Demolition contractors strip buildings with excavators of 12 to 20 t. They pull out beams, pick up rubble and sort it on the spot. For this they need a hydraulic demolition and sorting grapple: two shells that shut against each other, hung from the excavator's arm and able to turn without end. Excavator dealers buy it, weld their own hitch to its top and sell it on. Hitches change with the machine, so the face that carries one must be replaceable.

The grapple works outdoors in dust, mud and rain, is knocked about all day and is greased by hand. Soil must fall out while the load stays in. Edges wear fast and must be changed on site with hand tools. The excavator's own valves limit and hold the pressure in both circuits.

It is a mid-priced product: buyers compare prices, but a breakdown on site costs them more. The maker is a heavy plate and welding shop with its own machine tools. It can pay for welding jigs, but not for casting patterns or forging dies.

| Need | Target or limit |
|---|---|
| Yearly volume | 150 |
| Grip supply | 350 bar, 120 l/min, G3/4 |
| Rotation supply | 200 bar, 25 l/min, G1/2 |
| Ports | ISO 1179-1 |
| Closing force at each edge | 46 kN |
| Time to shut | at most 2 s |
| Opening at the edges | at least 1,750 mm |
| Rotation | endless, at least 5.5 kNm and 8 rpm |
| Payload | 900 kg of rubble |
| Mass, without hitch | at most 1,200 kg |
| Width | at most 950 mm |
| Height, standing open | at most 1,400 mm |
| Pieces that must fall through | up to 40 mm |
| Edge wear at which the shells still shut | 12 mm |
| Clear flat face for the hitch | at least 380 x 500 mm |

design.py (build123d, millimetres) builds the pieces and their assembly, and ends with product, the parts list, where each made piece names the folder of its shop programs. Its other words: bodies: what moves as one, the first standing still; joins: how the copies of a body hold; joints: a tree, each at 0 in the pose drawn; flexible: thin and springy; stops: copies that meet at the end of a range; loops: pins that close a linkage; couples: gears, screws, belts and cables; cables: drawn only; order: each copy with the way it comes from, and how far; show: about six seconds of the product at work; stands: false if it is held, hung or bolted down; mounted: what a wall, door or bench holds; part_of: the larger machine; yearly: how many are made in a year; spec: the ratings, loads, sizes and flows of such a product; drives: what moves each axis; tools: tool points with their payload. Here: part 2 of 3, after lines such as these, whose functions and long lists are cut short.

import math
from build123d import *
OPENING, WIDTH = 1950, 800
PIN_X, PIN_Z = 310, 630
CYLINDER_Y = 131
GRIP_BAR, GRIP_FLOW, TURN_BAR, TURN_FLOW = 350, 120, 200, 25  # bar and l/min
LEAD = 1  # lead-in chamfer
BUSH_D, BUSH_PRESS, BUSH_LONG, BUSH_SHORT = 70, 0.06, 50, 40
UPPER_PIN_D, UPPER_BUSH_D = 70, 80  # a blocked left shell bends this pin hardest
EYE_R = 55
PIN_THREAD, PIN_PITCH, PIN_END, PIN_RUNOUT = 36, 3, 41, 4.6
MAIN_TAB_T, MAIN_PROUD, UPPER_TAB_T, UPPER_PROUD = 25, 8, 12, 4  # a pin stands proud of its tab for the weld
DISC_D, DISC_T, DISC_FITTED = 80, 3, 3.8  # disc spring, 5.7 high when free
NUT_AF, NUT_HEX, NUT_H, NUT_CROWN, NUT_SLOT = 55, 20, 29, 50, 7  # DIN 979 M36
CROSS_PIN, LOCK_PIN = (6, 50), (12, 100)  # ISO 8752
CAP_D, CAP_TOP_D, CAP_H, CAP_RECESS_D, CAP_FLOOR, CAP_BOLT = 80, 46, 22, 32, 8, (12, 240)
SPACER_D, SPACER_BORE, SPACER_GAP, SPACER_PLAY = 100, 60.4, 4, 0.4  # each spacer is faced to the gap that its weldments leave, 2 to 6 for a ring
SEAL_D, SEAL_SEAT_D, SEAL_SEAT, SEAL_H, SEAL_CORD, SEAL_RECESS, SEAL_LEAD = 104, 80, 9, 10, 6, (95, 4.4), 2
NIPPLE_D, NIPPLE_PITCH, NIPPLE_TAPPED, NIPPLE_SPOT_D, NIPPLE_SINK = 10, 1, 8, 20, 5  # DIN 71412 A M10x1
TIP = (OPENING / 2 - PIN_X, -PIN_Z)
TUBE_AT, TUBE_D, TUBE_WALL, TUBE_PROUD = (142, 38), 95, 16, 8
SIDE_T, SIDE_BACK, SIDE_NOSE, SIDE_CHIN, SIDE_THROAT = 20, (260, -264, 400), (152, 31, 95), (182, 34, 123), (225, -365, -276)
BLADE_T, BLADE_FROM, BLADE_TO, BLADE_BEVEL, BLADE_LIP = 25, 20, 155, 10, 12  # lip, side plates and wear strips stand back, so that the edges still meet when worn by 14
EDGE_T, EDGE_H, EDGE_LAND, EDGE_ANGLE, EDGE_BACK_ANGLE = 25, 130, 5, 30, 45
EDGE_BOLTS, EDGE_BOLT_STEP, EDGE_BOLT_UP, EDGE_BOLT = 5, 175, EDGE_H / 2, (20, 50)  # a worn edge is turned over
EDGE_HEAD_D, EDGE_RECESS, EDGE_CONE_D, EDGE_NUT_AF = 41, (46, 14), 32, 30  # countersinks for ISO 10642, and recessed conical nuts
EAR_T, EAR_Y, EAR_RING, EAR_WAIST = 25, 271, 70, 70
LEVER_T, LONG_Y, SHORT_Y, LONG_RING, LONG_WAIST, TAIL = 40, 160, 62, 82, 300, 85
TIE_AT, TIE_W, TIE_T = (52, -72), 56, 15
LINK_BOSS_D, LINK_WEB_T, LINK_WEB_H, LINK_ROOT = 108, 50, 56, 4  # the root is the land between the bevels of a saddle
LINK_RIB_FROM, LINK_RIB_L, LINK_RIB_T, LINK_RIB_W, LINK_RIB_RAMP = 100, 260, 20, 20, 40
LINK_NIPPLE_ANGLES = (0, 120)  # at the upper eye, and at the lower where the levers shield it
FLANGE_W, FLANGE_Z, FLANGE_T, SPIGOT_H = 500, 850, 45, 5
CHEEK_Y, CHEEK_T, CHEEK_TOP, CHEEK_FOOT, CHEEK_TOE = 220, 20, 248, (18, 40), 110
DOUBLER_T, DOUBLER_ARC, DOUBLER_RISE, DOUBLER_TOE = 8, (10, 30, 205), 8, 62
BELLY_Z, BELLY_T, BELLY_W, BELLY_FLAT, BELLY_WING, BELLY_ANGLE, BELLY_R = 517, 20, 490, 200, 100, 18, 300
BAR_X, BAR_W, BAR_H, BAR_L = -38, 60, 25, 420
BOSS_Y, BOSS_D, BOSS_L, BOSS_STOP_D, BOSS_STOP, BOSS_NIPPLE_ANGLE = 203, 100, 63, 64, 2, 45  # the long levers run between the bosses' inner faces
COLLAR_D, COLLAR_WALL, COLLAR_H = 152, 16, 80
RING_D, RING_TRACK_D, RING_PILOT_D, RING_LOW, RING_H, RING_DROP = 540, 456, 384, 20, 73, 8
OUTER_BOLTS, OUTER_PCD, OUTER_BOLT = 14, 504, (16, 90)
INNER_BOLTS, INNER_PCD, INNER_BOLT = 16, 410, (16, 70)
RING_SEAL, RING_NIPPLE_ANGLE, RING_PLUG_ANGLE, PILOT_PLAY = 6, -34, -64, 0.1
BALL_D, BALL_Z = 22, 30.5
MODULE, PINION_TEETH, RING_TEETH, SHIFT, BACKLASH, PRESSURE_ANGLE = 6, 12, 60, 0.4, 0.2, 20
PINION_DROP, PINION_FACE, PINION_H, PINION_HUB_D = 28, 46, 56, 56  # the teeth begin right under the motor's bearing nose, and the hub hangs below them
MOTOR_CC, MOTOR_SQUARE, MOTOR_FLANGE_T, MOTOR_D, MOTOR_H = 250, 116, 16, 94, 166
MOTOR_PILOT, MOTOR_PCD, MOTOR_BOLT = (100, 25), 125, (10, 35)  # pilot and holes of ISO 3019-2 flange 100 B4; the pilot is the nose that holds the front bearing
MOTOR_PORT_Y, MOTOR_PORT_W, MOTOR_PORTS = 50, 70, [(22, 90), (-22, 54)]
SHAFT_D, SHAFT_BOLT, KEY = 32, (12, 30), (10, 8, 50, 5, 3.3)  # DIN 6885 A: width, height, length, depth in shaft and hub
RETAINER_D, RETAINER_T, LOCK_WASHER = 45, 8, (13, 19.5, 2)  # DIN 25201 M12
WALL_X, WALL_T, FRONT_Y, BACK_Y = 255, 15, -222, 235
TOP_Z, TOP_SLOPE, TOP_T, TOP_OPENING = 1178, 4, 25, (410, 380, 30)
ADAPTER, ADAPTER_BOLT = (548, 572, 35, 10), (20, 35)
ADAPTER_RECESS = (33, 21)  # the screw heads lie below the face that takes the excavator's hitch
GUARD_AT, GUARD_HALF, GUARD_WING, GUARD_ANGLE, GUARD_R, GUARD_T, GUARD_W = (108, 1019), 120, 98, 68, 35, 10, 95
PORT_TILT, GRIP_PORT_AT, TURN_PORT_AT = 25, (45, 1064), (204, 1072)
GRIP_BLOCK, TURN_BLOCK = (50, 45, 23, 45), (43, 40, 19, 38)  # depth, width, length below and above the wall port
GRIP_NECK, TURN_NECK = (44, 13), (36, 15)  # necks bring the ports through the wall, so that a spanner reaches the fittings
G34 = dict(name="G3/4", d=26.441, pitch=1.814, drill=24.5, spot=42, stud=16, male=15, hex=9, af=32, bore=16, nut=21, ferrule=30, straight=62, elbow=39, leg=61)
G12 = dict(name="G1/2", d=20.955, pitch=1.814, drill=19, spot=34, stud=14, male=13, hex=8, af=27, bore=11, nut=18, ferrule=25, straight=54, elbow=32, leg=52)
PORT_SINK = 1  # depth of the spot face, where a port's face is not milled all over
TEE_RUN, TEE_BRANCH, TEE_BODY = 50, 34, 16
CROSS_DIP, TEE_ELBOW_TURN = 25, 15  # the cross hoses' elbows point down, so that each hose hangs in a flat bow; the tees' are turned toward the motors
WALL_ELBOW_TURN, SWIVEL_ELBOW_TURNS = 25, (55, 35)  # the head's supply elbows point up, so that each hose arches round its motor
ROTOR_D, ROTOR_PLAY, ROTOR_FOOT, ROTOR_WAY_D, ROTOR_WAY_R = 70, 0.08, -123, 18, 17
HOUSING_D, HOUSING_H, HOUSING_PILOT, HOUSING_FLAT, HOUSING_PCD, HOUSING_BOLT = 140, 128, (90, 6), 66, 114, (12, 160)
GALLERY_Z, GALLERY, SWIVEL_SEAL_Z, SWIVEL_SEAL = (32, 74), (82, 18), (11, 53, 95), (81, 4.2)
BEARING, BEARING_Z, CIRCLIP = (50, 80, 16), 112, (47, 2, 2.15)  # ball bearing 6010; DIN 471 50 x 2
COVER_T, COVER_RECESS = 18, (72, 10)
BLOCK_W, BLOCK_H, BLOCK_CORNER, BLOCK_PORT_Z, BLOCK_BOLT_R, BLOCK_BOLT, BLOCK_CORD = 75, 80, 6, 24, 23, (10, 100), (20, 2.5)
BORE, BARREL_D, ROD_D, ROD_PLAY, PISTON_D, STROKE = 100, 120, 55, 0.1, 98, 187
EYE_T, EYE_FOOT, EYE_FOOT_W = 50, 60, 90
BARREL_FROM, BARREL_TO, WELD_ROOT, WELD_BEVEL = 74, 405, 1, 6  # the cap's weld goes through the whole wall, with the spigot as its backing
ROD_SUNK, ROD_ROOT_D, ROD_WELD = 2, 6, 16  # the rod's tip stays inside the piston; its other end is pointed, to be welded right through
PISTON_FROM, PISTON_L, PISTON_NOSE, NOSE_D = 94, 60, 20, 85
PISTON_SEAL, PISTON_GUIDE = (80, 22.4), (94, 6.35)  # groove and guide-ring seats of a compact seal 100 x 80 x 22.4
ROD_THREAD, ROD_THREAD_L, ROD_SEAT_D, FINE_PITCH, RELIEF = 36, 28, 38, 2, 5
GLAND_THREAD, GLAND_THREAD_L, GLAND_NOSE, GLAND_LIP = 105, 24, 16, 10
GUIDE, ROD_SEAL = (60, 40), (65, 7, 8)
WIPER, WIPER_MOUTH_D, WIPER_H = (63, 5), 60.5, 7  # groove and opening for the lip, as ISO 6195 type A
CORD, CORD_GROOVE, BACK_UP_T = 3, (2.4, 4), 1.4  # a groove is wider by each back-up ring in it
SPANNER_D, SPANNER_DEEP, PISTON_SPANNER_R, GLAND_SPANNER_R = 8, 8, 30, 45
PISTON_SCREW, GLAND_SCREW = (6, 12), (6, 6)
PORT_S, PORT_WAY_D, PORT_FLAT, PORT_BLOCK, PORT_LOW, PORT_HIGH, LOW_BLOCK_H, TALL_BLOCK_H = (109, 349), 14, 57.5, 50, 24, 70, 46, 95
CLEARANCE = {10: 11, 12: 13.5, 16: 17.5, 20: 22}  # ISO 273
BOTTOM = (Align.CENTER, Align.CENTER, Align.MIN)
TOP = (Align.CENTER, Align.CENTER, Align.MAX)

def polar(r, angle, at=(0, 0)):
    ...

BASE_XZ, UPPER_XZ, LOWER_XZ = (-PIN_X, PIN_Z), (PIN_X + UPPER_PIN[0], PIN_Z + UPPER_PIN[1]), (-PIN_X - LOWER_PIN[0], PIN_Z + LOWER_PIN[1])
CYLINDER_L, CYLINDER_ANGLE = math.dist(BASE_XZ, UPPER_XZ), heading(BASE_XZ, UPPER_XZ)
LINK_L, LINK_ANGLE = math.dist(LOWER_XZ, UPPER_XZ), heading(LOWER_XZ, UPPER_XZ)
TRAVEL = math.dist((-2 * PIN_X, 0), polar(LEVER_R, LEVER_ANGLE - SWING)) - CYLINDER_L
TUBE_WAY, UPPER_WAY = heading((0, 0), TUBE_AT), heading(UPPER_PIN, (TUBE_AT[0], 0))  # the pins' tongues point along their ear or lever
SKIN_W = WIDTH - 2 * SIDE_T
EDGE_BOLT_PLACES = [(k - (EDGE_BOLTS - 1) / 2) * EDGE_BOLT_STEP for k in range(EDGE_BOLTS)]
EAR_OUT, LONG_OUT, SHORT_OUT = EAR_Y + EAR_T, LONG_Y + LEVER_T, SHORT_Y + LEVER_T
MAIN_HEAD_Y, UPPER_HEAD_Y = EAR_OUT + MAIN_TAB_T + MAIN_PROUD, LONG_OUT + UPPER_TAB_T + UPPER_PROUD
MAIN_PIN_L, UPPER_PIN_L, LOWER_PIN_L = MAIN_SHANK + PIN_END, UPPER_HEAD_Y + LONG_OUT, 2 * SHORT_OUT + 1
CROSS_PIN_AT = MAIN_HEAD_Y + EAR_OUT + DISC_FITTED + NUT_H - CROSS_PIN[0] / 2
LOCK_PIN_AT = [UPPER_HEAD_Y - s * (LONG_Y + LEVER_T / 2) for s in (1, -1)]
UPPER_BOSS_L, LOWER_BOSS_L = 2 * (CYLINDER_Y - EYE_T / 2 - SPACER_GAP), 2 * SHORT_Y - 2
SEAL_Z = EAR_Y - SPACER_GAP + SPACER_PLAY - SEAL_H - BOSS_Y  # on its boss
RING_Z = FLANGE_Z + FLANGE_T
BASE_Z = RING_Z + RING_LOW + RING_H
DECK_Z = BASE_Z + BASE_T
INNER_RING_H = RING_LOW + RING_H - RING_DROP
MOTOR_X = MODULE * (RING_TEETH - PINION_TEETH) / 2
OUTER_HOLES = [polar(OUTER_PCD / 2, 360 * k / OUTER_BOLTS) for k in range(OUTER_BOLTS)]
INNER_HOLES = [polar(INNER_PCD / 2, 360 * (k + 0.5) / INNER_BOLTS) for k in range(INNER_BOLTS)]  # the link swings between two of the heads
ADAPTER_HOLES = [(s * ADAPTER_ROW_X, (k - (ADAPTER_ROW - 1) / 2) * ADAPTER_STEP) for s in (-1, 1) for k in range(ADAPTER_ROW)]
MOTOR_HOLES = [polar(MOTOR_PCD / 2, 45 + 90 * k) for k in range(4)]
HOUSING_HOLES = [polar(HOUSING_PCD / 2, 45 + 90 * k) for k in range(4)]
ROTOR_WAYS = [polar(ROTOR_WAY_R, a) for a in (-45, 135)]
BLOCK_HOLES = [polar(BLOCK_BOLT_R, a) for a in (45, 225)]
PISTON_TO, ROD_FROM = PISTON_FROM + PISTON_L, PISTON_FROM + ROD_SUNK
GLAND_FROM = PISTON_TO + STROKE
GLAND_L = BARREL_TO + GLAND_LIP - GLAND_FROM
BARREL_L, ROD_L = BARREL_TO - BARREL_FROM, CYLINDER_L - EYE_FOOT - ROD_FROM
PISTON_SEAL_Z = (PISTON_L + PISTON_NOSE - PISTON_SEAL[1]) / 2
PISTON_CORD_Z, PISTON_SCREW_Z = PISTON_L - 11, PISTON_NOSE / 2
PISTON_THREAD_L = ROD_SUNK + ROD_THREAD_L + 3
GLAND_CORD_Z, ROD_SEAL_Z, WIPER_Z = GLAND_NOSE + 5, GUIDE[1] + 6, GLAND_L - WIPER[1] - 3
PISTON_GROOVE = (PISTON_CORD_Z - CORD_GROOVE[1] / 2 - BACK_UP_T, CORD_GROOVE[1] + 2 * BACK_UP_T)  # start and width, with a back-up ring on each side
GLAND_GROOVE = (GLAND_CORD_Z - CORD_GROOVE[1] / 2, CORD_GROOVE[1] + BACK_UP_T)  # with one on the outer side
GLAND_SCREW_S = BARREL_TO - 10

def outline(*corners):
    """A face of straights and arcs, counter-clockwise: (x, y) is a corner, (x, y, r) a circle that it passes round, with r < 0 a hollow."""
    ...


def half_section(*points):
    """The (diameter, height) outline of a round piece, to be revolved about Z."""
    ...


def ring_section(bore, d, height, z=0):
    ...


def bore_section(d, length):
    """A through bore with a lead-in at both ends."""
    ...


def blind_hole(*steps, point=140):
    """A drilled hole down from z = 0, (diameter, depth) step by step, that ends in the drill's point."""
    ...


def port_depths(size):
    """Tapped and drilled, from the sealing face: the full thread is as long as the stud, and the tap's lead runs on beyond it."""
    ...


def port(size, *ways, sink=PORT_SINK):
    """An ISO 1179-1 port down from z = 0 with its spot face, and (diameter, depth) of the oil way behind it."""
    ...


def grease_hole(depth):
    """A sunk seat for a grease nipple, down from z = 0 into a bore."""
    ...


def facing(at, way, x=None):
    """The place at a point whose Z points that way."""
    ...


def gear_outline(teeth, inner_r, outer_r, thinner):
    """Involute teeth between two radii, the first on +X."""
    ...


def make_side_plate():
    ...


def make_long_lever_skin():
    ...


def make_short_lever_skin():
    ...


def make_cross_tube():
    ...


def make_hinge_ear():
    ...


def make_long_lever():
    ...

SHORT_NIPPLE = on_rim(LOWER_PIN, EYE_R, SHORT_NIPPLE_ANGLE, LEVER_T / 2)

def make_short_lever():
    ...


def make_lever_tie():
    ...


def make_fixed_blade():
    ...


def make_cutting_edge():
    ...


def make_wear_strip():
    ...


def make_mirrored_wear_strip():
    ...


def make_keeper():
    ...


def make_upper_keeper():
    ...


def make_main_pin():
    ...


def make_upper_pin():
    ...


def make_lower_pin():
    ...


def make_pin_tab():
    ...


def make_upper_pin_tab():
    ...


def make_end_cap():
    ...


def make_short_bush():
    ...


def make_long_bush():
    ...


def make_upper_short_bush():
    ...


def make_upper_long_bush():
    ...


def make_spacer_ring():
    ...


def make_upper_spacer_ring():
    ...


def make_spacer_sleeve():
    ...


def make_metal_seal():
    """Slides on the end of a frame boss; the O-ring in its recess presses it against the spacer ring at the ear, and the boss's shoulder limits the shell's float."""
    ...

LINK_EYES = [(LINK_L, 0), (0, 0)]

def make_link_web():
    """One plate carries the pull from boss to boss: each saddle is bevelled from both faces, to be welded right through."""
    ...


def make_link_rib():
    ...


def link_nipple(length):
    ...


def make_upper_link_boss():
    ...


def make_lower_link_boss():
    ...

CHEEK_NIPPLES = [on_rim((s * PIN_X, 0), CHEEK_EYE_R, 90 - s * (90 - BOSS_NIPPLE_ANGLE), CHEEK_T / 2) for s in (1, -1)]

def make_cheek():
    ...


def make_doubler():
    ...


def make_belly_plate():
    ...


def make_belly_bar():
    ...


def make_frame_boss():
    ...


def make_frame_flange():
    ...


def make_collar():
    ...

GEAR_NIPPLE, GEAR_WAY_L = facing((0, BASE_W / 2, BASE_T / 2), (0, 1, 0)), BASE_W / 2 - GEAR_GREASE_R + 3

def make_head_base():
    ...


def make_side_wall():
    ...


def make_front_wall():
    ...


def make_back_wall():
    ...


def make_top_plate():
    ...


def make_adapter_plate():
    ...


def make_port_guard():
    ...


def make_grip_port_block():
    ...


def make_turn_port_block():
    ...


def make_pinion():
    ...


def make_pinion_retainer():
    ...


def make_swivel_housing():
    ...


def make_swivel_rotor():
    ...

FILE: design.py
def make_swivel_cover():
    with BuildPart() as cover:
        Cylinder(HOUSING_D / 2, COVER_T, align=BOTTOM)
        chamfer(cover.edges().filter_by(GeomType.CIRCLE).group_by(Axis.Z)[-1], 2)
        Cylinder(COVER_RECESS[0] / 2, COVER_RECESS[1], align=BOTTOM, mode=Mode.SUBTRACT)
        with Locations(*HOUSING_HOLES):
            Hole(CLEARANCE[HOUSING_BOLT[0]] / 2)
    return cover.part


BLOCK_PORTS = [((x, s * BLOCK_W / 2, BLOCK_PORT_Z), (0, s, 0)) for (x, _), s in zip(ROTOR_WAYS, (-1, 1))]
BLOCK_CORD_SEAT = (BLOCK_CORD[0] + 2 * BLOCK_CORD[1], 0.8 * BLOCK_CORD[1])


def make_swivel_block():
    with BuildPart() as block:
        with BuildSketch():
            RectangleRounded(BLOCK_W, BLOCK_W, BLOCK_CORNER)
        extrude(amount=BLOCK_H)
        with Locations(*[(*at, BLOCK_H) for at in ROTOR_WAYS]):
            add(blind_hole(BLOCK_CORD_SEAT, (ROTOR_WAY_D, BLOCK_H - BLOCK_PORT_Z + 4)), mode=Mode.SUBTRACT)
        with Locations(*[facing(*place) for place in BLOCK_PORTS]):
            add(port(G34), mode=Mode.SUBTRACT)
        with Locations(*BLOCK_HOLES):
            Hole(CLEARANCE[BLOCK_BOLT[0]] / 2)
    return block.part


# ---- Cylinders: Z runs along the rod and X toward the port blocks
def cylinder_eye(bush_d):
    """The foot faces -X and the bore runs along Z."""
    with BuildPart() as eye:
        extrude(outline((-EYE_FOOT, -EYE_FOOT_W / 2), (0, 0, EYE_R), (-EYE_FOOT, EYE_FOOT_W / 2)), EYE_T)
        revolve(bore_section(bush_d, EYE_T), Axis.Z, mode=Mode.SUBTRACT)
        with Locations(facing((EYE_R, 0, EYE_T / 2), (1, 0, 0))):
            add(grease_hole(EYE_R - bush_d / 2), mode=Mode.SUBTRACT)
    return eye.part


def make_cylinder_eye():
    return cylinder_eye(BUSH_D)


def make_rod_eye():
    return cylinder_eye(UPPER_BUSH_D)


WELD_ROOT_D = BORE + 2 * WELD_ROOT


def make_cylinder_cap():
    lip, top, spigot = BARREL_FROM - EYE_FOOT, PISTON_FROM - EYE_FOOT, BORE - 0.2
    with BuildPart() as cap:
        revolve(half_section((0, 0), (BARREL_D, 0), (BARREL_D, lip - WELD_BEVEL), (WELD_ROOT_D, lip), (spigot, lip), (spigot, top - LEAD), (spigot - 2 * LEAD, top), (0, top)), Axis.Z)
    return cap.part


def make_barrel():
    thread = BARREL_L - GLAND_THREAD_L
    with BuildPart() as barrel:
        revolve(half_section((BORE, 0), (WELD_ROOT_D, 0), (BARREL_D, WELD_BEVEL), (BARREL_D, BARREL_L), (GLAND_THREAD + 2, BARREL_L), (GLAND_THREAD, BARREL_L - 1), (GLAND_THREAD, thread), (GLAND_THREAD + 1, thread),
                             (GLAND_THREAD + 1, thread - RELIEF), (BORE + 3, thread - RELIEF), (BORE, thread - RELIEF - 5)), Axis.Z)
        with Locations(*[facing((PORT_FLAT, 0, s - BARREL_FROM), (1, 0, 0), (0, 0, 1)) for s in PORT_S]):
            Box(PORT_BLOCK + 1, BARREL_D, BARREL_D, align=BOTTOM, mode=Mode.SUBTRACT)
            Cylinder(PORT_WAY_D / 2, 30, mode=Mode.SUBTRACT)
        with Locations(facing((BARREL_D / 2, 0, GLAND_SCREW_S - BARREL_FROM), (1, 0, 0))):
            Cylinder(GLAND_SCREW[0] / 2, 30, mode=Mode.SUBTRACT)
    return barrel.part


def block_port(way, z, x=(0, 0, 1)):
    return facing((way[0] * PORT_BLOCK / 2, way[1] * PORT_BLOCK / 2, z), (*way, 0), x)


def cylinder_block(height, *ports):
    """Stands on the barrel's flat over its oil hole; X runs along the rod, and ports are (size, the way it faces, height)."""
    with BuildPart() as block:
        Box(PORT_BLOCK, PORT_BLOCK, height, align=BOTTOM)
        with Locations(facing((0, 0, 0), (0, 0, -1))):
            add(blind_hole((PORT_WAY_D, max(z for _, _, z in ports) + 4)), mode=Mode.SUBTRACT)
        for size, way, z in ports:
            with Locations(block_port(way, z)):
                add(port(size), mode=Mode.SUBTRACT)
    return block.part


CROSS_PORT = (G12, (1, 0), PORT_LOW)
LOW_PORTS, TEE_PORTS, TALL_PORTS = [CROSS_PORT], [CROSS_PORT, (G34, (-1, 0), PORT_LOW)], [CROSS_PORT, (G34, (0, 1), PORT_HIGH)]


def make_low_port_block():
    return cylinder_block(LOW_BLOCK_H, *LOW_PORTS)


def make_tee_port_block():
    return cylinder_block(LOW_BLOCK_H, *TEE_PORTS)


def make_tall_port_block():
    return cylinder_block(TALL_BLOCK_H, *TALL_PORTS)


ROD_SHOULDER = PISTON_TO - ROD_FROM


def make_rod():
    d, seat, end = ROD_D - ROD_PLAY, ROD_SEAT_D - ROD_PLAY, ROD_THREAD_L
    with BuildPart() as rod:
        revolve(half_section((0, 0), (ROD_THREAD - 4, 0), (ROD_THREAD, 2), (ROD_THREAD, end), (ROD_THREAD - 3, end), (ROD_THREAD - 3, end + RELIEF), (ROD_THREAD, end + RELIEF),
                             (seat, end + RELIEF + 3), (seat, ROD_SHOULDER), (d - 3, ROD_SHOULDER), (d, ROD_SHOULDER + 4), (d, ROD_L - ROD_WELD), (ROD_ROOT_D, ROD_L), (0, ROD_L)), Axis.Z)
    return rod.part


def make_piston():
    """The whole face of its nose lands on the cap when the shells are fully open."""
    d, thread, (seat_d, guide) = PISTON_D, PISTON_THREAD_L, PISTON_GUIDE
    with BuildPart() as piston:
        revolve(half_section((ROD_THREAD, 0), (NOSE_D, 0), (NOSE_D, PISTON_NOSE), (d - LEAD, PISTON_NOSE), (d, PISTON_NOSE + LEAD / 2), (d, PISTON_L - LEAD / 2), (d - LEAD, PISTON_L),
                             (ROD_SEAT_D + 2 * LEAD, PISTON_L), (ROD_SEAT_D, PISTON_L - LEAD), (ROD_SEAT_D, thread), (ROD_THREAD, thread)), Axis.Z)
        revolve(ring_section(seat_d, BORE, PISTON_SEAL[1] + 2 * guide, PISTON_SEAL_Z - guide), Axis.Z, mode=Mode.SUBTRACT)
        revolve(ring_section(PISTON_SEAL[0], BORE, PISTON_SEAL[1], PISTON_SEAL_Z), Axis.Z, mode=Mode.SUBTRACT)
        revolve(ring_section(0, ROD_SEAT_D + 2 * CORD_GROOVE[0], PISTON_GROOVE[1], PISTON_GROOVE[0]), Axis.Z, mode=Mode.SUBTRACT)
        with Locations(facing((0, 0, PISTON_SCREW_Z), (1, 0, 0))):
            Cylinder(PISTON_SCREW[0] / 2, BORE, align=BOTTOM, mode=Mode.SUBTRACT)
        with Locations(*[facing((0, s * PISTON_SPANNER_R, 0), (0, 0, -1)) for s in (1, -1)]):
            add(blind_hole((SPANNER_D, SPANNER_DEEP)), mode=Mode.SUBTRACT)
    return piston.part


GLAND_SEAT_D, GLAND_BORE = BORE - 0.1, ROD_D + 0.4


def make_gland():
    lip = GLAND_L - GLAND_LIP
    thread = lip - GLAND_THREAD_L
    with BuildPart() as gland:
        revolve(half_section((GUIDE[0] + 2 * LEAD, 0), (NOSE_D, 0), (NOSE_D, GLAND_NOSE), (GLAND_SEAT_D - 2 * LEAD, GLAND_NOSE), (GLAND_SEAT_D, GLAND_NOSE + LEAD), (GLAND_SEAT_D, thread), (GLAND_THREAD - 4, thread), (GLAND_THREAD, thread + 2),
                             (GLAND_THREAD, lip - RELIEF), (GLAND_THREAD - 3, lip - RELIEF), (GLAND_THREAD - 3, lip), (BARREL_D, lip), (BARREL_D, GLAND_L - LEAD), (BARREL_D - 2 * LEAD, GLAND_L),
                             (WIPER_MOUTH_D + 2 * LEAD, GLAND_L), (WIPER_MOUTH_D, GLAND_L - LEAD), (WIPER_MOUTH_D, WIPER_Z), (GLAND_BORE, WIPER_Z), (GLAND_BORE, GUIDE[1]), (GUIDE[0], GUIDE[1]), (GUIDE[0], LEAD)), Axis.Z)
        revolve(ring_section(BORE - 2 * CORD_GROOVE[0], BORE, GLAND_GROOVE[1], GLAND_GROOVE[0]), Axis.Z, mode=Mode.SUBTRACT)
        revolve(ring_section(0, ROD_SEAL[0], ROD_SEAL[2], ROD_SEAL_Z), Axis.Z, mode=Mode.SUBTRACT)
        revolve(ring_section(0, *WIPER, WIPER_Z), Axis.Z, mode=Mode.SUBTRACT)
        with Locations(*[(s * GLAND_SPANNER_R, 0, GLAND_L) for s in (1, -1)]):
            add(blind_hole((SPANNER_D, SPANNER_DEEP)), mode=Mode.SUBTRACT)
    return gland.part


# ---- Bought parts
def make_outer_ring():
    with BuildPart() as ring:
        revolve(ring_section(RING_TRACK_D, RING_D, RING_H), Axis.Z)
        chamfer(ring.edges().filter_by(GeomType.CIRCLE).filter_by(lambda e: e.radius > OUTER_PCD / 2), LEAD)
        revolve(ring_section(0, RING_TRACK_D + 2 * RING_SEAL, RING_SEAL, 2), Axis.Z, mode=Mode.SUBTRACT)
        with Locations((0, 0, BALL_Z)):
            Torus(RING_TRACK_D / 2, BALL_D / 2 + 0.15, mode=Mode.SUBTRACT)
        with Locations(*OUTER_HOLES):
            Hole(CLEARANCE[OUTER_BOLT[0]] / 2)
        with Locations(RING_NIPPLE):
            Cylinder(NIPPLE_D / 2, 20, mode=Mode.SUBTRACT)
        with Locations(facing((*polar(RING_D / 2, RING_PLUG_ANGLE), BALL_Z), (*polar(1, RING_PLUG_ANGLE), 0))):
            Cylinder(7, 10, mode=Mode.SUBTRACT)  # the plug through which the balls are filled
    return ring.part


RING_NIPPLE = facing((*polar(RING_D / 2, RING_NIPPLE_ANGLE), BALL_Z), (*polar(1, RING_NIPPLE_ANGLE), 0))
INNER_THREAD = INNER_BOLT[1] - FLANGE_T + 5


def make_inner_ring():
    pitch_r = MODULE * (RING_TEETH / 2 + SHIFT)
    with BuildPart() as ring:
        Cylinder(RING_TRACK_D / 2 - 0.1, INNER_RING_H, align=BOTTOM)
        with Locations((0, 0, RING_LOW + BALL_Z)):
            Torus(RING_TRACK_D / 2, BALL_D / 2)
        extrude(gear_outline(RING_TEETH, pitch_r - 0.9 * MODULE, pitch_r + 1.25 * MODULE, -BACKLASH), INNER_RING_H, dir=(0, 0, 1), mode=Mode.SUBTRACT)
        Cylinder(RING_PILOT_D / 2, RING_LOW, align=BOTTOM, mode=Mode.SUBTRACT)
        with Locations(*INNER_HOLES):
            Cylinder(INNER_BOLT[0] / 2, INNER_THREAD, align=BOTTOM, mode=Mode.SUBTRACT)
    return ring.part


def plain_ring(bore, d, height):
    with BuildPart() as ring:
        revolve(ring_section(bore, d, height), Axis.Z)
    return ring.part


def make_ring_seal():
    return plain_ring(RING_TRACK_D - 0.8, RING_TRACK_D + 2 * RING_SEAL, RING_SEAL)


V_RING_H = 11


def make_v_ring():
    d = COLLAR_D
    with BuildPart() as ring:
        revolve(half_section((d - 3.1, 0), (d + 14, 0), (d + 14, 5), (d + 5, 6), (d + 18, V_RING_H - 1), (d + 16, V_RING_H), (d - 3.1, 7)), Axis.Z)
    return ring.part


def make_motor_case():
    with BuildPart() as case:
        with BuildSketch():
            RectangleRounded(MOTOR_SQUARE, MOTOR_SQUARE, 14)
        extrude(amount=MOTOR_FLANGE_T)
        Cylinder((MOTOR_PILOT[0] - PILOT_PLAY) / 2, MOTOR_PILOT[1], align=TOP)
        Cylinder(MOTOR_D / 2, MOTOR_H - 6, align=BOTTOM)
        for z in (112, 118, 146):  # joints of the valve plate, gear set and end cover
            revolve(ring_section(MOTOR_D - 2, MOTOR_D, 1, z), Axis.Z, mode=Mode.SUBTRACT)
        with BuildSketch(Plane.XY.offset(MOTOR_H - 6)):
            with PolarLocations(34, 7):
                RegularPolygon(7.5, 6)
        extrude(amount=6)
        with Locations((0, 0, 36)):
            Box(MOTOR_PORT_W, MOTOR_PORT_Y, 72, align=(Align.CENTER, Align.MIN, Align.MIN))
        with Locations(*[facing((x, MOTOR_PORT_Y, z), (0, 1, 0)) for x, z in MOTOR_PORTS]):
            Cylinder(G12["d"] / 2, port_depths(G12)[0], align=TOP, mode=Mode.SUBTRACT)
        with Locations(*MOTOR_HOLES):
            Hole(CLEARANCE[MOTOR_BOLT[0]] / 2)
        revolve(ring_section(0, 40.1, 40 + MOTOR_PILOT[1], -MOTOR_PILOT[1]), Axis.Z, mode=Mode.SUBTRACT)
    return case.part


SHAFT_END, KEY_Z = 1 - PINION_DROP - PINION_H, -PINION_DROP - PINION_H / 2


def make_motor_shaft():
    with BuildPart() as shaft:
        revolve(half_section((0, SHAFT_END), (SHAFT_D - 2, SHAFT_END), (SHAFT_D, SHAFT_END + 1), (SHAFT_D, -PINION_DROP), (40, -PINION_DROP), (40, 40), (0, 40)), Axis.Z)
        with BuildSketch(Plane.YZ.offset(SHAFT_D / 2 - KEY[3])):
            with Locations((0, KEY_Z)):
                SlotOverall(KEY[2], KEY[0], rotation=90)
        extrude(amount=KEY[1], mode=Mode.SUBTRACT)
        with Locations((0, 0, SHAFT_END)):
            Cylinder(SHAFT_BOLT[0] / 2, SHAFT_BOLT[1] + 3, align=BOTTOM, mode=Mode.SUBTRACT)
    return shaft.part


def make_key():
    with BuildPart() as key:
        with BuildSketch():
            SlotOverall(KEY[2], KEY[0])
        extrude(amount=KEY[1])
    return key.part


def socket_screw(d, length):
    """ISO 4762."""
    head = 16 if d == 10 else 1.5 * d
    with BuildPart() as screw:
        revolve(half_section((0, -length), (d - 1.2, -length), (d, 0.6 - length), (d, 0), (head, 0), (head, 0.9 * d), (head - 0.2 * d, d), (0, d)), Axis.Z)
        with BuildSketch(Plane.XY.offset(d)):
            RegularPolygon({10: 8, 12: 10, 16: 14, 20: 17}[d] / 2, 6, major_radius=False)
        extrude(amount=-0.55 * d, mode=Mode.SUBTRACT)
    return screw.part


def set_screw(d, length):
    """ISO 4026."""
    with BuildPart() as screw:
        Cylinder(d / 2, length, align=TOP)
        chamfer(screw.edges().group_by(Axis.Z)[0], 0.6)
        with BuildSketch():
            RegularPolygon(d / 4, 6, major_radius=False)
        extrude(amount=-0.39 * length, mode=Mode.SUBTRACT)
    return screw.part


def make_edge_bolt():
    d, length = EDGE_BOLT
    with BuildPart() as bolt:
        revolve(half_section((0, -length), (d - 2, -length), (d, 1 - length), (d, (d - EDGE_HEAD_D) / 2), (EDGE_HEAD_D - 3, -1.5), (EDGE_HEAD_D - 3, 0), (0, 0)), Axis.Z)
        with BuildSketch():
            RegularPolygon(6, 6, major_radius=False)
        extrude(amount=-8, mode=Mode.SUBTRACT)
    return bolt.part


EDGE_CONE_H, EDGE_NUT_H = 4, 12


def make_conical_nut():
    d = CLEARANCE[EDGE_BOLT[0]]
    with BuildPart() as nut:
        with BuildSketch(Plane.XY.offset(EDGE_CONE_H + 1.5)):
            RegularPolygon(EDGE_NUT_AF / 2, 6, major_radius=False)
        extrude(amount=EDGE_NUT_H)
        revolve(half_section((0, 0), (d, 0), (EDGE_NUT_AF, EDGE_CONE_H), (EDGE_NUT_AF, EDGE_CONE_H + 1.5), (0, EDGE_CONE_H + 1.5)), Axis.Z)
        Hole(EDGE_BOLT[0] / 2)
    return nut.part


def make_castle_nut():
    with BuildPart() as nut:
        with BuildSketch():
            RegularPolygon(NUT_AF / 2, 6, major_radius=False)
        extrude(amount=NUT_HEX)
        revolve(half_section((0, 0), (NUT_AF - 1, 0), (NUT_AF + 12, 3.5), (NUT_AF + 12, NUT_HEX - 3.5), (NUT_AF - 1, NUT_HEX), (0, NUT_HEX)), Axis.Z, mode=Mode.INTERSECT)
        Cylinder(NUT_CROWN / 2, NUT_H, align=BOTTOM)
        Hole(PIN_THREAD / 2)
        with Locations(*[Pos(0, 0, NUT_HEX) * Rot(0, 0, 60 * k) for k in range(3)]):
            Box(NUT_SLOT, NUT_AF, NUT_H, align=BOTTOM, mode=Mode.SUBTRACT)
    return nut.part


def make_lock_nut():
    """ISO 7040 M12."""
    with BuildPart() as nut:
        with BuildSketch():
            RegularPolygon(9, 6, major_radius=False)
        extrude(amount=10.8)
        Cylinder(8.4, 14.4, align=BOTTOM)
        Hole(CAP_BOLT[0] / 2)
    return nut.part


def make_disc_spring():
    bore = PIN_THREAD + 0.3
    with BuildPart() as disc:
        revolve(half_section((DISC_D - 6, 0), (DISC_D, 0), (DISC_D, DISC_T), (bore + 6, DISC_FITTED), (bore, DISC_FITTED), (bore, DISC_FITTED - DISC_T)), Axis.Z)
    return disc.part


def spring_pin(d, length):
    """ISO 8752, as fitted."""
    with BuildPart() as pin:
        Cylinder(d / 2, length)
        chamfer(pin.edges().filter_by(GeomType.CIRCLE), d / 12)
        Hole(0.3 * d)
        Box(0.12 * d, d, length, align=(Align.CENTER, Align.MAX, Align.CENTER), mode=Mode.SUBTRACT)
    return pin.part


def make_circlip():
    r, gap = CIRCLIP[0] / 2, 6.3
    with BuildPart() as ring:
        with BuildSketch():
            with Locations((0, 1)):
                Circle(r + 4.1)
            with Locations((0, -r)):
                Rectangle(gap + 10, 13.8)
            Circle(r + 6.9, mode=Mode.INTERSECT)
            Circle(r, mode=Mode.SUBTRACT)
            Rectangle(gap, 2 * r, align=(Align.CENTER, Align.MAX), mode=Mode.SUBTRACT)
            with Locations((-5.6, -r - 3.8), (5.6, -r - 3.8)):
                Circle(1.25, mode=Mode.SUBTRACT)
        extrude(amount=CIRCLIP[1])
    return ring.part


def o_ring(bore, cord):
    with BuildPart() as ring:
        Torus((bore + cord) / 2, cord / 2)
    return ring.part


def make_swivel_seal():
    bore, half = ROTOR_D - 1.6, SWIVEL_SEAL[1] / 2 - 0.2
    with BuildPart() as seal:
        revolve(half_section((bore, -half), (SWIVEL_SEAL[0], -0.6 * half), (SWIVEL_SEAL[0], 0.6 * half), (bore, half)), Axis.Z)
    return seal.part


def make_piston_seal():
    (groove_d, width), (seat_d, guide) = PISTON_SEAL, PISTON_GUIDE
    side = [(groove_d, 0.5), (seat_d, 0.5), (seat_d, -guide), (BORE, -guide), (BORE, 3), (BORE + 3, 7)]
    with BuildPart() as seal:
        revolve(half_section(*side, *[(d, width - z) for d, z in reversed(side)]), Axis.Z)
    return seal.part


def make_rod_seal():
    """A U-cup with its lips toward -Z."""
    d, h, middle = ROD_SEAL[0], ROD_SEAL[1], (ROD_D + ROD_SEAL[0]) / 2
    with BuildPart() as seal:
        revolve(half_section((ROD_D - 1, 0), (middle - 2, 0), (middle, 0.45 * h), (middle + 2, 0), (d + 1, 0), (d, 0.5 * h), (d, h), (ROD_D, h), (ROD_D, 0.5 * h)), Axis.Z)
    return seal.part


def make_wiper():
    """Its foot lies in the groove, and its lip stands inside the gland's mouth."""
    d, foot = WIPER[0], WIPER[1] - 0.8
    with BuildPart() as wiper:
        revolve(half_section((ROD_D + 1, 0), (d, 0), (d, foot), (WIPER_MOUTH_D - 1, foot), (ROD_D + 1, WIPER_H), (ROD_D - 1, WIPER_H), (ROD_D + 1, foot)), Axis.Z)
    return wiper.part


def back_up_ring(bore):
    return plain_ring(bore, bore + 2 * CORD_GROOVE[0], BACK_UP_T)


def make_grease_nipple():
    with BuildPart() as nipple:
        Cylinder(NIPPLE_D / 2, 5.5, align=TOP)
        with BuildSketch():
            RegularPolygon(5.5, 6, major_radius=False)
        extrude(amount=3)
        revolve(half_section((0, 3), (6, 3), (4.9, 4.4), (4.9, 5.8), (6.5, 6.8), (6.5, 7.9), (3.2, 10.5), (0, 10.5)), Axis.Z)
    return nipple.part


def adapter(size):
    """Screws into a port at z = 0; a hose's swivel nut goes on its upper end."""
    with BuildPart() as part:
        Cylinder(size["d"] / 2, size["stud"], align=TOP)
        Cylinder(size["d"] / 2, size["hex"] + size["male"], align=BOTTOM)
        with BuildSketch():
            RegularPolygon(size["af"] / 2, 6, major_radius=False)
        extrude(amount=size["hex"])
        Hole(size["bore"] / 2)
    return part.part


def make_tee():
    with BuildPart() as tee:
        Cylinder(G12["d"] / 2, G12["stud"], align=TOP)
        Cylinder(G12["d"] / 2, TEE_RUN + G12["male"], align=BOTTOM)
        with BuildSketch():
            RegularPolygon(G12["af"] / 2, 6, major_radius=False)
        extrude(amount=G12["hex"])
        with Locations((0, 0, TEE_BRANCH)):
            Box(22, 22, 24)
        with Locations(facing((0, 0, TEE_BRANCH), (1, 0, 0))):
            Cylinder(G12["d"] / 2 - 0.5, TEE_BODY, align=BOTTOM)
            with Locations((0, 0, TEE_BODY)):
                Cylinder(G12["d"] / 2, G12["male"], align=BOTTOM)
            Cylinder(G12["bore"] / 2 - 0.5, TEE_BODY + G12["male"], align=BOTTOM, mode=Mode.SUBTRACT)
        Hole(G12["bore"] / 2)
    return tee.part


def hose_end(size, elbow):
    """Swivel nut, stem and crimped ferrule; z = 0 is the foot of the thread that it sits on, and an elbow points to +X."""
    neck, ferrule = size["bore"] / 2 + 2, size["straight"] - size["nut"] - 4
    bend = size["elbow"] - size["nut"]
    mouth = facing((size["leg"], 0, size["elbow"]), (1, 0, 0)) if elbow else Pos(0, 0, size["straight"])
    with BuildPart() as end:
        with BuildSketch(Plane.XY.offset(1)):
            RegularPolygon(size["af"] / 2, 6, major_radius=False)
        extrude(amount=size["nut"] - 1)
        with Locations(mouth):
            Cylinder(size["ferrule"] / 2, ferrule, align=TOP)
        with BuildLine(Plane.XZ) as stem:
            if elbow:
                FilletPolyline((0, size["male"]), (0, size["elbow"]), (size["leg"], size["elbow"]), radius=bend - 1)
            else:
                Line((0, size["male"]), (0, size["straight"]))
        for r, mode in ((neck, Mode.ADD), (size["bore"] / 2, Mode.SUBTRACT)):
            with BuildSketch(Plane.XY.offset(size["male"])):
                Circle(r)
            sweep(path=stem.line, mode=mode)
        Cylinder(size["d"] / 2, size["male"], align=BOTTOM, mode=Mode.SUBTRACT)
    return end.part


# ---- Places
def across(x, y, z, turn=0):
    """On an axis across the grapple: Z points to -y, and X is turned up from +x."""
    return Pos(x, y, z) * Rot(90, 0, 0) * Rot(0, 0, turn)


def both_sides(inner, thickness):
    return [Pos(0, 0, inner), Pos(0, 0, -inner - thickness)]


FLIP = Rot(180, 0, 0)
RIGHT, LEFT = across(PIN_X, 0, PIN_Z), Rot(0, 0, 180) * across(PIN_X, 0, PIN_Z)
SHELLS = [RIGHT, LEFT]  # with the long levers and with the short
LIPS = [shell * facing((*TIP, 0), (1, 0, 0), (0, 0, -1)) for shell in SHELLS]
MAIN_PINS = [across(PIN_X, MAIN_HEAD_Y, PIN_Z, TUBE_WAY), across(-PIN_X, MAIN_HEAD_Y, PIN_Z, 180 - TUBE_WAY)]
UPPER = across(UPPER_XZ[0], UPPER_HEAD_Y, UPPER_XZ[1], UPPER_WAY)
LOWER = across(LOWER_XZ[0], 0, LOWER_XZ[1])
LINK = LOWER * Rot(0, 0, LINK_ANGLE)
LINK_BOSSES = [LINK * Pos(*at, -length / 2) * Rot(0, 0, angle) for at, length, angle in zip(LINK_EYES, (UPPER_BOSS_L, LOWER_BOSS_L), LINK_NIPPLE_ANGLES)]
LINK_WEB = LINK * Pos(0, 0, -LINK_WEB_T / 2)
CHEEKS = [across(0, 0, PIN_Z) * side for side in both_sides(CHEEK_Y, CHEEK_T)]
SHORT_LEVERS = [LEFT * side for side in both_sides(SHORT_Y, LEVER_T)]
BOSSES = [facing((x * PIN_X, y * BOSS_Y, PIN_Z), (0, y, 0), (x * polar(1, BOSS_NIPPLE_ANGLE)[0], 0, polar(1, BOSS_NIPPLE_ANGLE)[1])) for x in (1, -1) for y in (1, -1)]
ROD_WAY, PORT_WAY = [(u, 0, v) for u, v in (polar(1, CYLINDER_ANGLE), polar(1, CYLINDER_ANGLE + 90))]
CYLINDERS = [facing((-PIN_X, y, PIN_Z), ROD_WAY, PORT_WAY) for y in (CYLINDER_Y, -CYLINDER_Y)]  # the swivel feeds the rod side at the first and the base side at the second
EYES = [across(x, y + EYE_T / 2, z, CYLINDER_ANGLE + turn) for (x, z), turn in ((BASE_XZ, 180), (UPPER_XZ, 0)) for y in (CYLINDER_Y, -CYLINDER_Y)]
PISTONS, GLANDS = [[c * Pos(0, 0, s) for c in CYLINDERS] for s in (PISTON_FROM, GLAND_FROM)]
PORT_BLOCKS = [c * facing((PORT_FLAT, 0, s), (1, 0, 0), (0, 0, 1)) for c in CYLINDERS for s in PORT_S]
DECK = Pos(0, 0, DECK_Z)
MOTORS = [DECK * Pos(x, 0, 0) for x in (MOTOR_X, -MOTOR_X)]
PINIONS = [motor * Pos(0, 0, -PINION_DROP) * FLIP for motor in MOTORS]
SWIVEL_BLOCK = DECK * Pos(0, 0, ROTOR_FOOT - BLOCK_H)
ROOF = Pos(0, 0, TOP_Z) * Rot(TOP_SLOPE, 0, 0)
PORT_UP = (0, *polar(1, 90 - PORT_TILT))
GRIP_BLOCKS, TURN_BLOCKS = [[facing((s * (WALL_X + WALL_T), *at), PORT_UP, (s, 0, 0)) for s in (1, -1)] for at in (GRIP_PORT_AT, TURN_PORT_AT)]
TEES = [facing((s * (WALL_X + WALL_T - TURN_NECK[1]), *TURN_PORT_AT), (-s, 0, 0), (0, 0, 1)) for s in (1, -1)]

# Ports: Z points out of the port, X the way in which an elbow leads off.
SPOT = Pos(0, 0, -PORT_SINK)
WIDE_PORTS = [
    *[facing((s * (WALL_X + WALL_T - GRIP_NECK[1]), *GRIP_PORT_AT), (-s, 0, 0), (0, -1, 0)) * Rot(0, 0, s * WALL_ELBOW_TURN) for s in (1, -1)],
    *[DECK * facing((0, -HOUSING_FLAT, z), (0, -1, 0), (s, 0, 0)) * Rot(0, 0, s * turn) for z, s, turn in zip(GALLERY_Z, (1, -1), SWIVEL_ELBOW_TURNS)],
    *[SWIVEL_BLOCK * facing(at, way, (-1, 0, 0)) * SPOT for at, way in BLOCK_PORTS],
    *[block * block_port(*ports[1][1:]) * SPOT for block, ports in zip(PORT_BLOCKS[1:3], (TEE_PORTS, TALL_PORTS))],
]
NARROW_PORTS = [
    *[block * block_port(*CROSS_PORT[1:], (0, *polar(1, way))) * SPOT for block, way in zip(PORT_BLOCKS, 2 * [180 + CROSS_DIP] + 2 * [-CROSS_DIP])],
    *[motor * facing((x, MOTOR_PORT_Y, z), (0, 1, 0), (0, 0, 1)) for motor in MOTORS for x, z in MOTOR_PORTS],
]
GRIP_INLETS, TURN_INLETS = [[block * Pos(sizes[0] / 2, 0, sizes[3]) * SPOT for block in blocks] for blocks, sizes in ((GRIP_BLOCKS, GRIP_BLOCK), (TURN_BLOCKS, TURN_BLOCK))]
WIDE_ELBOWS, WIDE_ENDS = [[p * Pos(0, 0, G34["hex"]) for p in ports] for ports in (WIDE_PORTS[:6], WIDE_PORTS[6:])]
NARROW_ELBOWS = [p * Pos(0, 0, G12["hex"]) for p in NARROW_PORTS[:4]] + [tee * facing((TEE_BODY, 0, TEE_BRANCH), (1, 0, 0), (0, 0, 1)) * Rot(0, 0, s * TEE_ELBOW_TURN) for tee, s in zip(TEES, (1, -1))]

NARROW_ENDS = [p * Pos(0, 0, G12["hex"]) for p in NARROW_PORTS[4:8]] + [tee * Pos(0, 0, TEE_RUN) for tee in TEES]
NIPPLES = [
    *[cheek * nipple for cheek in CHEEKS for nipple in CHEEK_NIPPLES],
    *[eye * facing((EYE_R - NIPPLE_SINK, 0, EYE_T / 2), (1, 0, 0)) for eye in EYES],
    *[boss * link_nipple(length) for boss, length in zip(LINK_BOSSES, (UPPER_BOSS_L, LOWER_BOSS_L))],
    Pos(0, 0, RING_Z + RING_LOW) * RING_NIPPLE, Pos(0, 0, BASE_Z) * GEAR_NIPPLE,
    *[lever * SHORT_NIPPLE for lever in SHORT_LEVERS],
]
SPACER_YS = (CYLINDER_Y - EYE_T / 2 - SPACER_GAP, CYLINDER_Y + EYE_T / 2)
SPACERS = [  # the first four sit on the upper pin
    *[facing((x, s * (y + SPACER_PLAY / 2), z), (0, s, 0)) for (x, z), y in ((UPPER_XZ, SPACER_YS[0]), (UPPER_XZ, SPACER_YS[1]), (BASE_XZ, SPACER_YS[0])) for s in (1, -1)],
    *[boss * Pos(0, 0, SEAL_Z + SEAL_H) for boss in BOSSES],
]


def copies(places, shape):
    return [place * shape for place in places]


if __name__ == "__main__":
    assembly = Compound(children=[
        Pos(0, 0, BASE_Z) * make_head_base(),  # Head base-1
        *copies([facing((x, 0, DECK_Z), (1, 0, 0), (0, 1, 0)) for x in (WALL_X, -WALL_X - WALL_T)], make_side_wall()),  # Side wall
        across(0, FRONT_Y + WALL_T, DECK_Z) * make_front_wall(),  # Front wall-1
        across(0, BACK_Y + WALL_T, DECK_Z) * make_back_wall(),  # Back wall-1
        ROOF * make_top_plate(),  # Top plate-1
        ROOF * Pos(0, 0, TOP_T) * make_adapter_plate(),  # Adapter plate-1
        *copies([ROOF * Pos(*at, TOP_T + ADAPTER[2] - ADAPTER_RECESS[1]) for at in ADAPTER_HOLES], socket_screw(*ADAPTER_BOLT)),  # Adapter screw
        *copies([Pos(s * (WALL_X + WALL_T + GUARD_W / 2), *GUARD_AT) * Rot(TOP_SLOPE, 0, 90) for s in (1, -1)], make_port_guard()),  # Port guard
        *copies(GRIP_BLOCKS, make_grip_port_block()),  # Grip port block
        *copies(TURN_BLOCKS, make_turn_port_block()),  # Turn port block
        Pos(0, 0, RING_Z + RING_LOW) * make_outer_ring(),  # Outer ring-1
        Pos(0, 0, RING_Z) * make_inner_ring(),  # Inner ring-1
        Pos(0, 0, RING_Z + RING_LOW + 2) * make_ring_seal(),  # Ring seal-1
        *copies([Pos(*at, RING_Z + RING_LOW) * FLIP for at in OUTER_HOLES], socket_screw(*OUTER_BOLT)),  # Outer ring screw
        *copies([Pos(*at, FLANGE_Z) * FLIP for at in INNER_HOLES], socket_screw(*INNER_BOLT)),  # Inner ring screw
        *copies(MOTORS, make_motor_case()),  # Motor case
        *copies(MOTORS, make_motor_shaft()),  # Motor shaft
        *copies([m * Pos(*at, MOTOR_FLANGE_T) for m in MOTORS for at in MOTOR_HOLES], socket_screw(*MOTOR_BOLT)),  # Motor screw
        *copies([m * facing((SHAFT_D / 2 - KEY[3], 0, KEY_Z), (1, 0, 0), (0, 0, 1)) for m in MOTORS], make_key()),  # Key
        *copies(PINIONS, make_pinion()),  # Pinion
        *copies([p * Pos(0, 0, PINION_H) for p in PINIONS], make_pinion_retainer()),  # Pinion retainer
        *copies([p * Pos(0, 0, PINION_H + RETAINER_T) for p in PINIONS], plain_ring(*LOCK_WASHER)),  # Lock washer
        *copies([p * Pos(0, 0, PINION_H + RETAINER_T + LOCK_WASHER[2]) for p in PINIONS], socket_screw(*SHAFT_BOLT)),  # Pinion screw
        DECK * make_swivel_housing(),  # Swivel housing-1
        DECK * make_swivel_rotor(),  # Swivel rotor-1
        DECK * Pos(0, 0, HOUSING_H) * make_swivel_cover(),  # Swivel cover-1
        *copies([DECK * Pos(*at, HOUSING_H + COVER_T) for at in HOUSING_HOLES], socket_screw(*HOUSING_BOLT)),  # Swivel screw
        *copies([DECK * Pos(0, 0, z) for z in SWIVEL_SEAL_Z], make_swivel_seal()),  # Swivel seal
        DECK * Pos(0, 0, BEARING_Z) * plain_ring(65.1, BEARING[1], BEARING[2]),  # Bearing outer ring-1
        DECK * Pos(0, 0, BEARING_Z) * plain_ring(BEARING[0], 65, BEARING[2]),  # Bearing inner ring-1
        DECK * Pos(0, 0, BEARING_Z + BEARING[2]) * make_circlip(),  # Circlip-1
        SWIVEL_BLOCK * make_swivel_block(),  # Swivel block-1
        *copies([SWIVEL_BLOCK * Pos(*at, BLOCK_H - BLOCK_CORD_SEAT[1] / 2) for at in ROTOR_WAYS], o_ring(*BLOCK_CORD)),  # Block O-ring
        *copies([SWIVEL_BLOCK * Pos(*at, 0) * FLIP for at in BLOCK_HOLES], socket_screw(*BLOCK_BOLT)),  # Block screw
        Pos(0, 0, FLANGE_Z) * make_frame_flange(),  # Frame flange-1
        Pos(0, 0, RING_Z + SPIGOT_H) * make_collar(),  # Collar-1
        Pos(0, 0, BASE_Z - SPIGOT_H - V_RING_H + 0.5) * make_v_ring(),  # V-ring-1
        *copies(CHEEKS, make_cheek()),  # Cheek
        *copies([Rot(0, 0, turn) * across(0, 0, PIN_Z) * side for turn in (0, 180) for side in both_sides(CHEEK_Y + CHEEK_T, DOUBLER_T)], make_doubler()),  # Doubler
        Pos(0, 0, BELLY_Z) * make_belly_plate(),  # Belly plate-1
        Pos(BAR_X, 0, BELLY_Z) * make_belly_bar(),  # Belly bar-1
        *copies(BOSSES, make_frame_boss()),  # Frame boss
        *copies([b * Pos(0, 0, SEAL_Z) for b in BOSSES], make_metal_seal()),  # Metal seal
        *copies([b * Pos(0, 0, (BOSS_L - SEAL_SEAT + SEAL_Z + SEAL_RECESS[1]) / 2) for b in BOSSES], o_ring(SEAL_SEAT_D, SEAL_CORD)),  # Seal O-ring
        *copies([b * Pos(0, 0, BOSS_STOP) for b in BOSSES] + EYES[:2], make_long_bush()),  # Long bush
        *copies(EYES[2:], make_upper_long_bush()),  # Upper long bush
        *copies([LINK * side for side in both_sides(LOWER_BOSS_L / 2 - BUSH_SHORT, BUSH_SHORT)] + [LOWER * side for side in both_sides(SHORT_Y, BUSH_SHORT)], make_short_bush()),  # Short bush
        *copies([LINK * Pos(LINK_L, 0, 0) * side for side in both_sides(UPPER_BOSS_L / 2 - BUSH_SHORT, BUSH_SHORT)], make_upper_short_bush()),  # Upper short bush
        *copies([shell * Pos(*TUBE_AT) for shell in SHELLS], make_cross_tube()),  # Cross tube
        *copies([shell * side for shell in SHELLS for side in both_sides(EAR_Y, EAR_T)], make_hinge_ear()),  # Hinge ear
        *copies([RIGHT * side for side in both_sides(LONG_Y, LEVER_T)], make_long_lever()),  # Long lever
        *copies(SHORT_LEVERS, make_short_lever()),  # Short lever
        LEFT * Pos(*TIE_AT) * Rot(90, 0, 0) * Pos(0, 0, -TIE_T / 2) * make_lever_tie(),  # Lever tie-1
        RIGHT * make_long_lever_skin(),  # Long lever skin-1
        LEFT * make_short_lever_skin(),  # Short lever skin-1
        *copies([shell * side for shell in SHELLS for side in both_sides(SKIN_W / 2, SIDE_T)], make_side_plate()),  # Side plate
        *copies([shell * Pos(0, 0, WIDTH / 2) for shell in SHELLS], make_wear_strip()),  # Wear strip
        *copies([shell * Pos(0, 0, -WIDTH / 2) * Rot(0, 180, 0) for shell in SHELLS], make_mirrored_wear_strip()),  # Mirrored wear strip
        *copies(LIPS, make_fixed_blade()),  # Fixed blade
        *copies(LIPS, make_cutting_edge()),  # Cutting edge
        *copies([lip * Pos(x, EDGE_BOLT_UP, -BLADE_T) * FLIP for lip in LIPS for x in EDGE_BOLT_PLACES], make_edge_bolt()),  # Edge bolt
        *copies([lip * Pos(x, EDGE_BOLT_UP, EDGE_T - EDGE_RECESS[1] - (EDGE_CONE_D - CLEARANCE[EDGE_BOLT[0]]) / 2) for lip in LIPS for x in EDGE_BOLT_PLACES], make_conical_nut()),  # Conical nut
        *copies(MAIN_PINS, make_main_pin()),  # Main pin
        UPPER * make_upper_pin(),  # Upper pin-1
        *copies([pin * Pos(0, 0, MAIN_PROUD) for pin in MAIN_PINS], make_pin_tab()),  # Pin tab
        *copies([pin * Pos(0, 0, MAIN_PROUD) for pin in MAIN_PINS], make_keeper()),  # Keeper
        UPPER * Pos(0, 0, UPPER_PROUD) * make_upper_pin_tab(),  # Upper pin tab-1
        UPPER * Pos(0, 0, UPPER_PROUD) * make_upper_keeper(),  # Upper keeper-1
        *copies([pin * Pos(0, 0, MAIN_HEAD_Y + EAR_OUT) for pin in MAIN_PINS], make_disc_spring()),  # Disc spring
        *copies([pin * Pos(0, 0, MAIN_HEAD_Y + EAR_OUT + DISC_FITTED) for pin in MAIN_PINS], make_castle_nut()),  # Castle nut
        *copies([pin * facing((0, 0, CROSS_PIN_AT), (0, 1, 0)) for pin in MAIN_PINS], spring_pin(*CROSS_PIN)),  # Cross pin
        *copies([UPPER * facing((0, 0, z), (0, 1, 0)) for z in LOCK_PIN_AT], spring_pin(*LOCK_PIN)),  # Locking pin
        LOWER * Pos(0, 0, -LOWER_PIN_L / 2) * make_lower_pin(),  # Lower pin-1
        *copies([LOWER * turn * Pos(0, 0, LOWER_PIN_L / 2) for turn in (FLIP, Rot())], make_end_cap()),  # End cap
        LOWER * FLIP * Pos(0, 0, LOWER_PIN_L / 2 + CAP_FLOOR) * socket_screw(*CAP_BOLT),  # Cap bolt-1
        LOWER * Pos(0, 0, LOWER_PIN_L / 2 + CAP_FLOOR) * make_lock_nut(),  # Cap nut-1
        *copies(SPACERS[4:], make_spacer_ring()),  # Spacer ring
        *copies(SPACERS[:4], make_upper_spacer_ring()),  # Upper spacer ring
        *copies([facing((-PIN_X, s * (SPACER_YS[1] + SPACER_PLAY / 2), PIN_Z), (0, s, 0)) for s in (1, -1)], make_spacer_sleeve()),  # Spacer sleeve
        LINK_WEB * make_link_web(),  # Link web-1
        *copies([LINK * Rot(turn, 0, 0) * Pos(LINK_RIB_FROM, LINK_WEB_T / 2, -LINK_RIB_T / 2) for turn in (90, -90)], make_link_rib()),  # Link rib
        LINK_BOSSES[0] * make_upper_link_boss(),  # Upper link boss-1
        LINK_BOSSES[1] * make_lower_link_boss(),  # Lower link boss-1
        *copies(EYES[:2], make_cylinder_eye()),  # Cylinder eye
        *copies(EYES[2:], make_rod_eye()),  # Rod eye
        *copies([c * Pos(0, 0, EYE_FOOT) for c in CYLINDERS], make_cylinder_cap()),  # Cylinder cap
        *copies([c * Pos(0, 0, BARREL_FROM) for c in CYLINDERS], make_barrel()),  # Barrel
        PORT_BLOCKS[2] * make_tall_port_block(),  # Tall port block-1
        PORT_BLOCKS[1] * make_tee_port_block(),  # Tee port block-1
        *copies(PORT_BLOCKS[::3], make_low_port_block()),  # Low port block
        *copies([c * Pos(0, 0, ROD_FROM) for c in CYLINDERS], make_rod()),  # Rod
        *copies(PISTONS, make_piston()),  # Piston
        *copies([p * Pos(0, 0, PISTON_SEAL_Z) for p in PISTONS], make_piston_seal()),  # Piston seal
        *copies([p * Pos(0, 0, PISTON_CORD_Z) for p in PISTONS], o_ring(ROD_SEAT_D - 0.5, CORD)),  # Piston O-ring
        *copies([p * Pos(0, 0, z) for p in PISTONS for z in (PISTON_GROOVE[0], sum(PISTON_GROOVE) - BACK_UP_T)], back_up_ring(ROD_SEAT_D)),  # Piston back-up ring
        *copies([p * facing((ROD_THREAD / 2 + PISTON_SCREW[1], 0, PISTON_SCREW_Z), (1, 0, 0)) for p in PISTONS], set_screw(*PISTON_SCREW)),  # Piston lock screw
        *copies(GLANDS, make_gland()),  # Gland
        *copies(GLANDS, plain_ring(ROD_D, *GUIDE)),  # Guide bush
        *copies([g * Pos(0, 0, ROD_SEAL_Z + ROD_SEAL[2] - ROD_SEAL[1]) for g in GLANDS], make_rod_seal()),  # Rod seal
        *copies([g * Pos(0, 0, WIPER_Z + 0.4) for g in GLANDS], make_wiper()),  # Wiper
        *copies([g * Pos(0, 0, GLAND_CORD_Z) for g in GLANDS], o_ring(BORE - 5, CORD)),  # Gland O-ring
        *copies([g * Pos(0, 0, sum(GLAND_GROOVE) - BACK_UP_T) for g in GLANDS], back_up_ring(BORE - 2 * CORD_GROOVE[0])),  # Gland back-up ring
        *copies([c * facing((GLAND_THREAD / 2 + GLAND_SCREW[1], 0, GLAND_SCREW_S), (1, 0, 0)) for c in CYLINDERS], set_screw(*GLAND_SCREW)),  # Gland lock screw
        *copies(NIPPLES, make_grease_nipple()),  # Grease nipple
        *copies(WIDE_PORTS, adapter(G34)),  # Wide adapter
        *copies(NARROW_PORTS, adapter(G12)),  # Narrow adapter
        *copies(GRIP_INLETS, adapter(G34)),  # Grip inlet
        *copies(TURN_INLETS, adapter(G12)),  # Turn inlet
        *copies(TEES, make_tee()),  # Tee
        *copies(WIDE_ELBOWS, hose_end(G34, True)),  # Wide hose elbow
        *copies(WIDE_ENDS, hose_end(G34, False)),  # Wide hose end
        *copies(NARROW_ELBOWS, hose_end(G12, True)),  # Narrow hose elbow
        *copies(NARROW_ENDS, hose_end(G12, False)),  # Narrow hose end
    ])


# ---- The product
GREY, RED = "#4f5860 paint", "#b8505a paint"
PLATE, WEAR, ALLOY, CASE = "structural steel S355", "wear steel 450 HB", "alloy steel 42CrMo4", "case-hardening steel 16MnCr5"
SHUT = math.floor(10 * TRAVEL) / 10  # the rods' travel when the edges meet
PUSH = math.pi * BORE**2 / 4 * GRIP_BAR / 10  # N, each cylinder
TURN_TORQUE = 2 * MOTOR_CC * TURN_BAR / (20 * math.pi) * RING_TEETH / PINION_TEETH  # N m, without losses
UP, DOWN, PLUS_X, MINUS_X, FAR, NEAR = (0, 0, 1), (0, 0, -1), (1, 0, 0), (-1, 0, 0), (0, 1, 0), (0, -1, 0)


def made(material, finish, *names):
    return {name: {"folder": name.lower().replace(" ", "_"), "material": material, "finish": finish} for name in names}


def bought(what, material, finish, grams, *threads):
    return {"bought": what, "material": material, "finish": finish, "grams": grams, "threads": list(threads)}


def thread(male, d, pitch, start, end, at=Pos()):
    return {"male": male, "d": d, "pitch": pitch, "from": tuple((at * Pos(0, 0, start)).position), "to": tuple((at * Pos(0, 0, end)).position)}


def pipe_thread(male, size, start, end, at=Pos()):
    return thread(male, size["d"], size["pitch"], start, end, at)


def screw(size, standard="ISO4762"):
    return {"bought": f"{standard} M{size[0]}x{size[1]}"}  # socket screws are of class 10.9; all are set with threadlocker unless a lock washer or lock nut holds them


def rubber(what, grams, material="rubber NBR"):
    return bought(what, material, "black rubber", grams)


def fitting(what, grams, *threads):
    return bought(what + ", 420 bar", "steel", "zinc steel", grams, *threads)


def each(name, *numbers):
    return [f"{name}-{k}" for k in numbers]


def run(name, first, last):
    return each(name, *range(first, last + 1))


def joined(kind, name, *others):
    return [[name, other, kind] for other in others]


def paired(kind, firsts, seconds):
    return [[a, b, kind] for a, b in zip(firsts, seconds)]


def axis_of(place, way=Axis.Z):
    return tuple(way.located(place).direction)


def put(names, way=None, travel=None, **more):
    step = {"put": [names] if isinstance(names, str) else names, **more}
    return {**step, "from": way, "travel": travel} if way else step


def toward(way, length):
    return tuple(v * length for v in way)


def mouth(body, place, size, elbow, sign=1):
    """Where a hose leaves its fitting, or with sign -1 enters it."""
    end = place * (facing((size["leg"], 0, size["elbow"]), (1, 0, 0)) if elbow else Pos(0, 0, size["straight"]))
    return [body, tuple(end.position), toward(axis_of(end), sign)]


def hose(d, *through):
    return {"d": d, "finish": "black rubber", "through": list(through)}
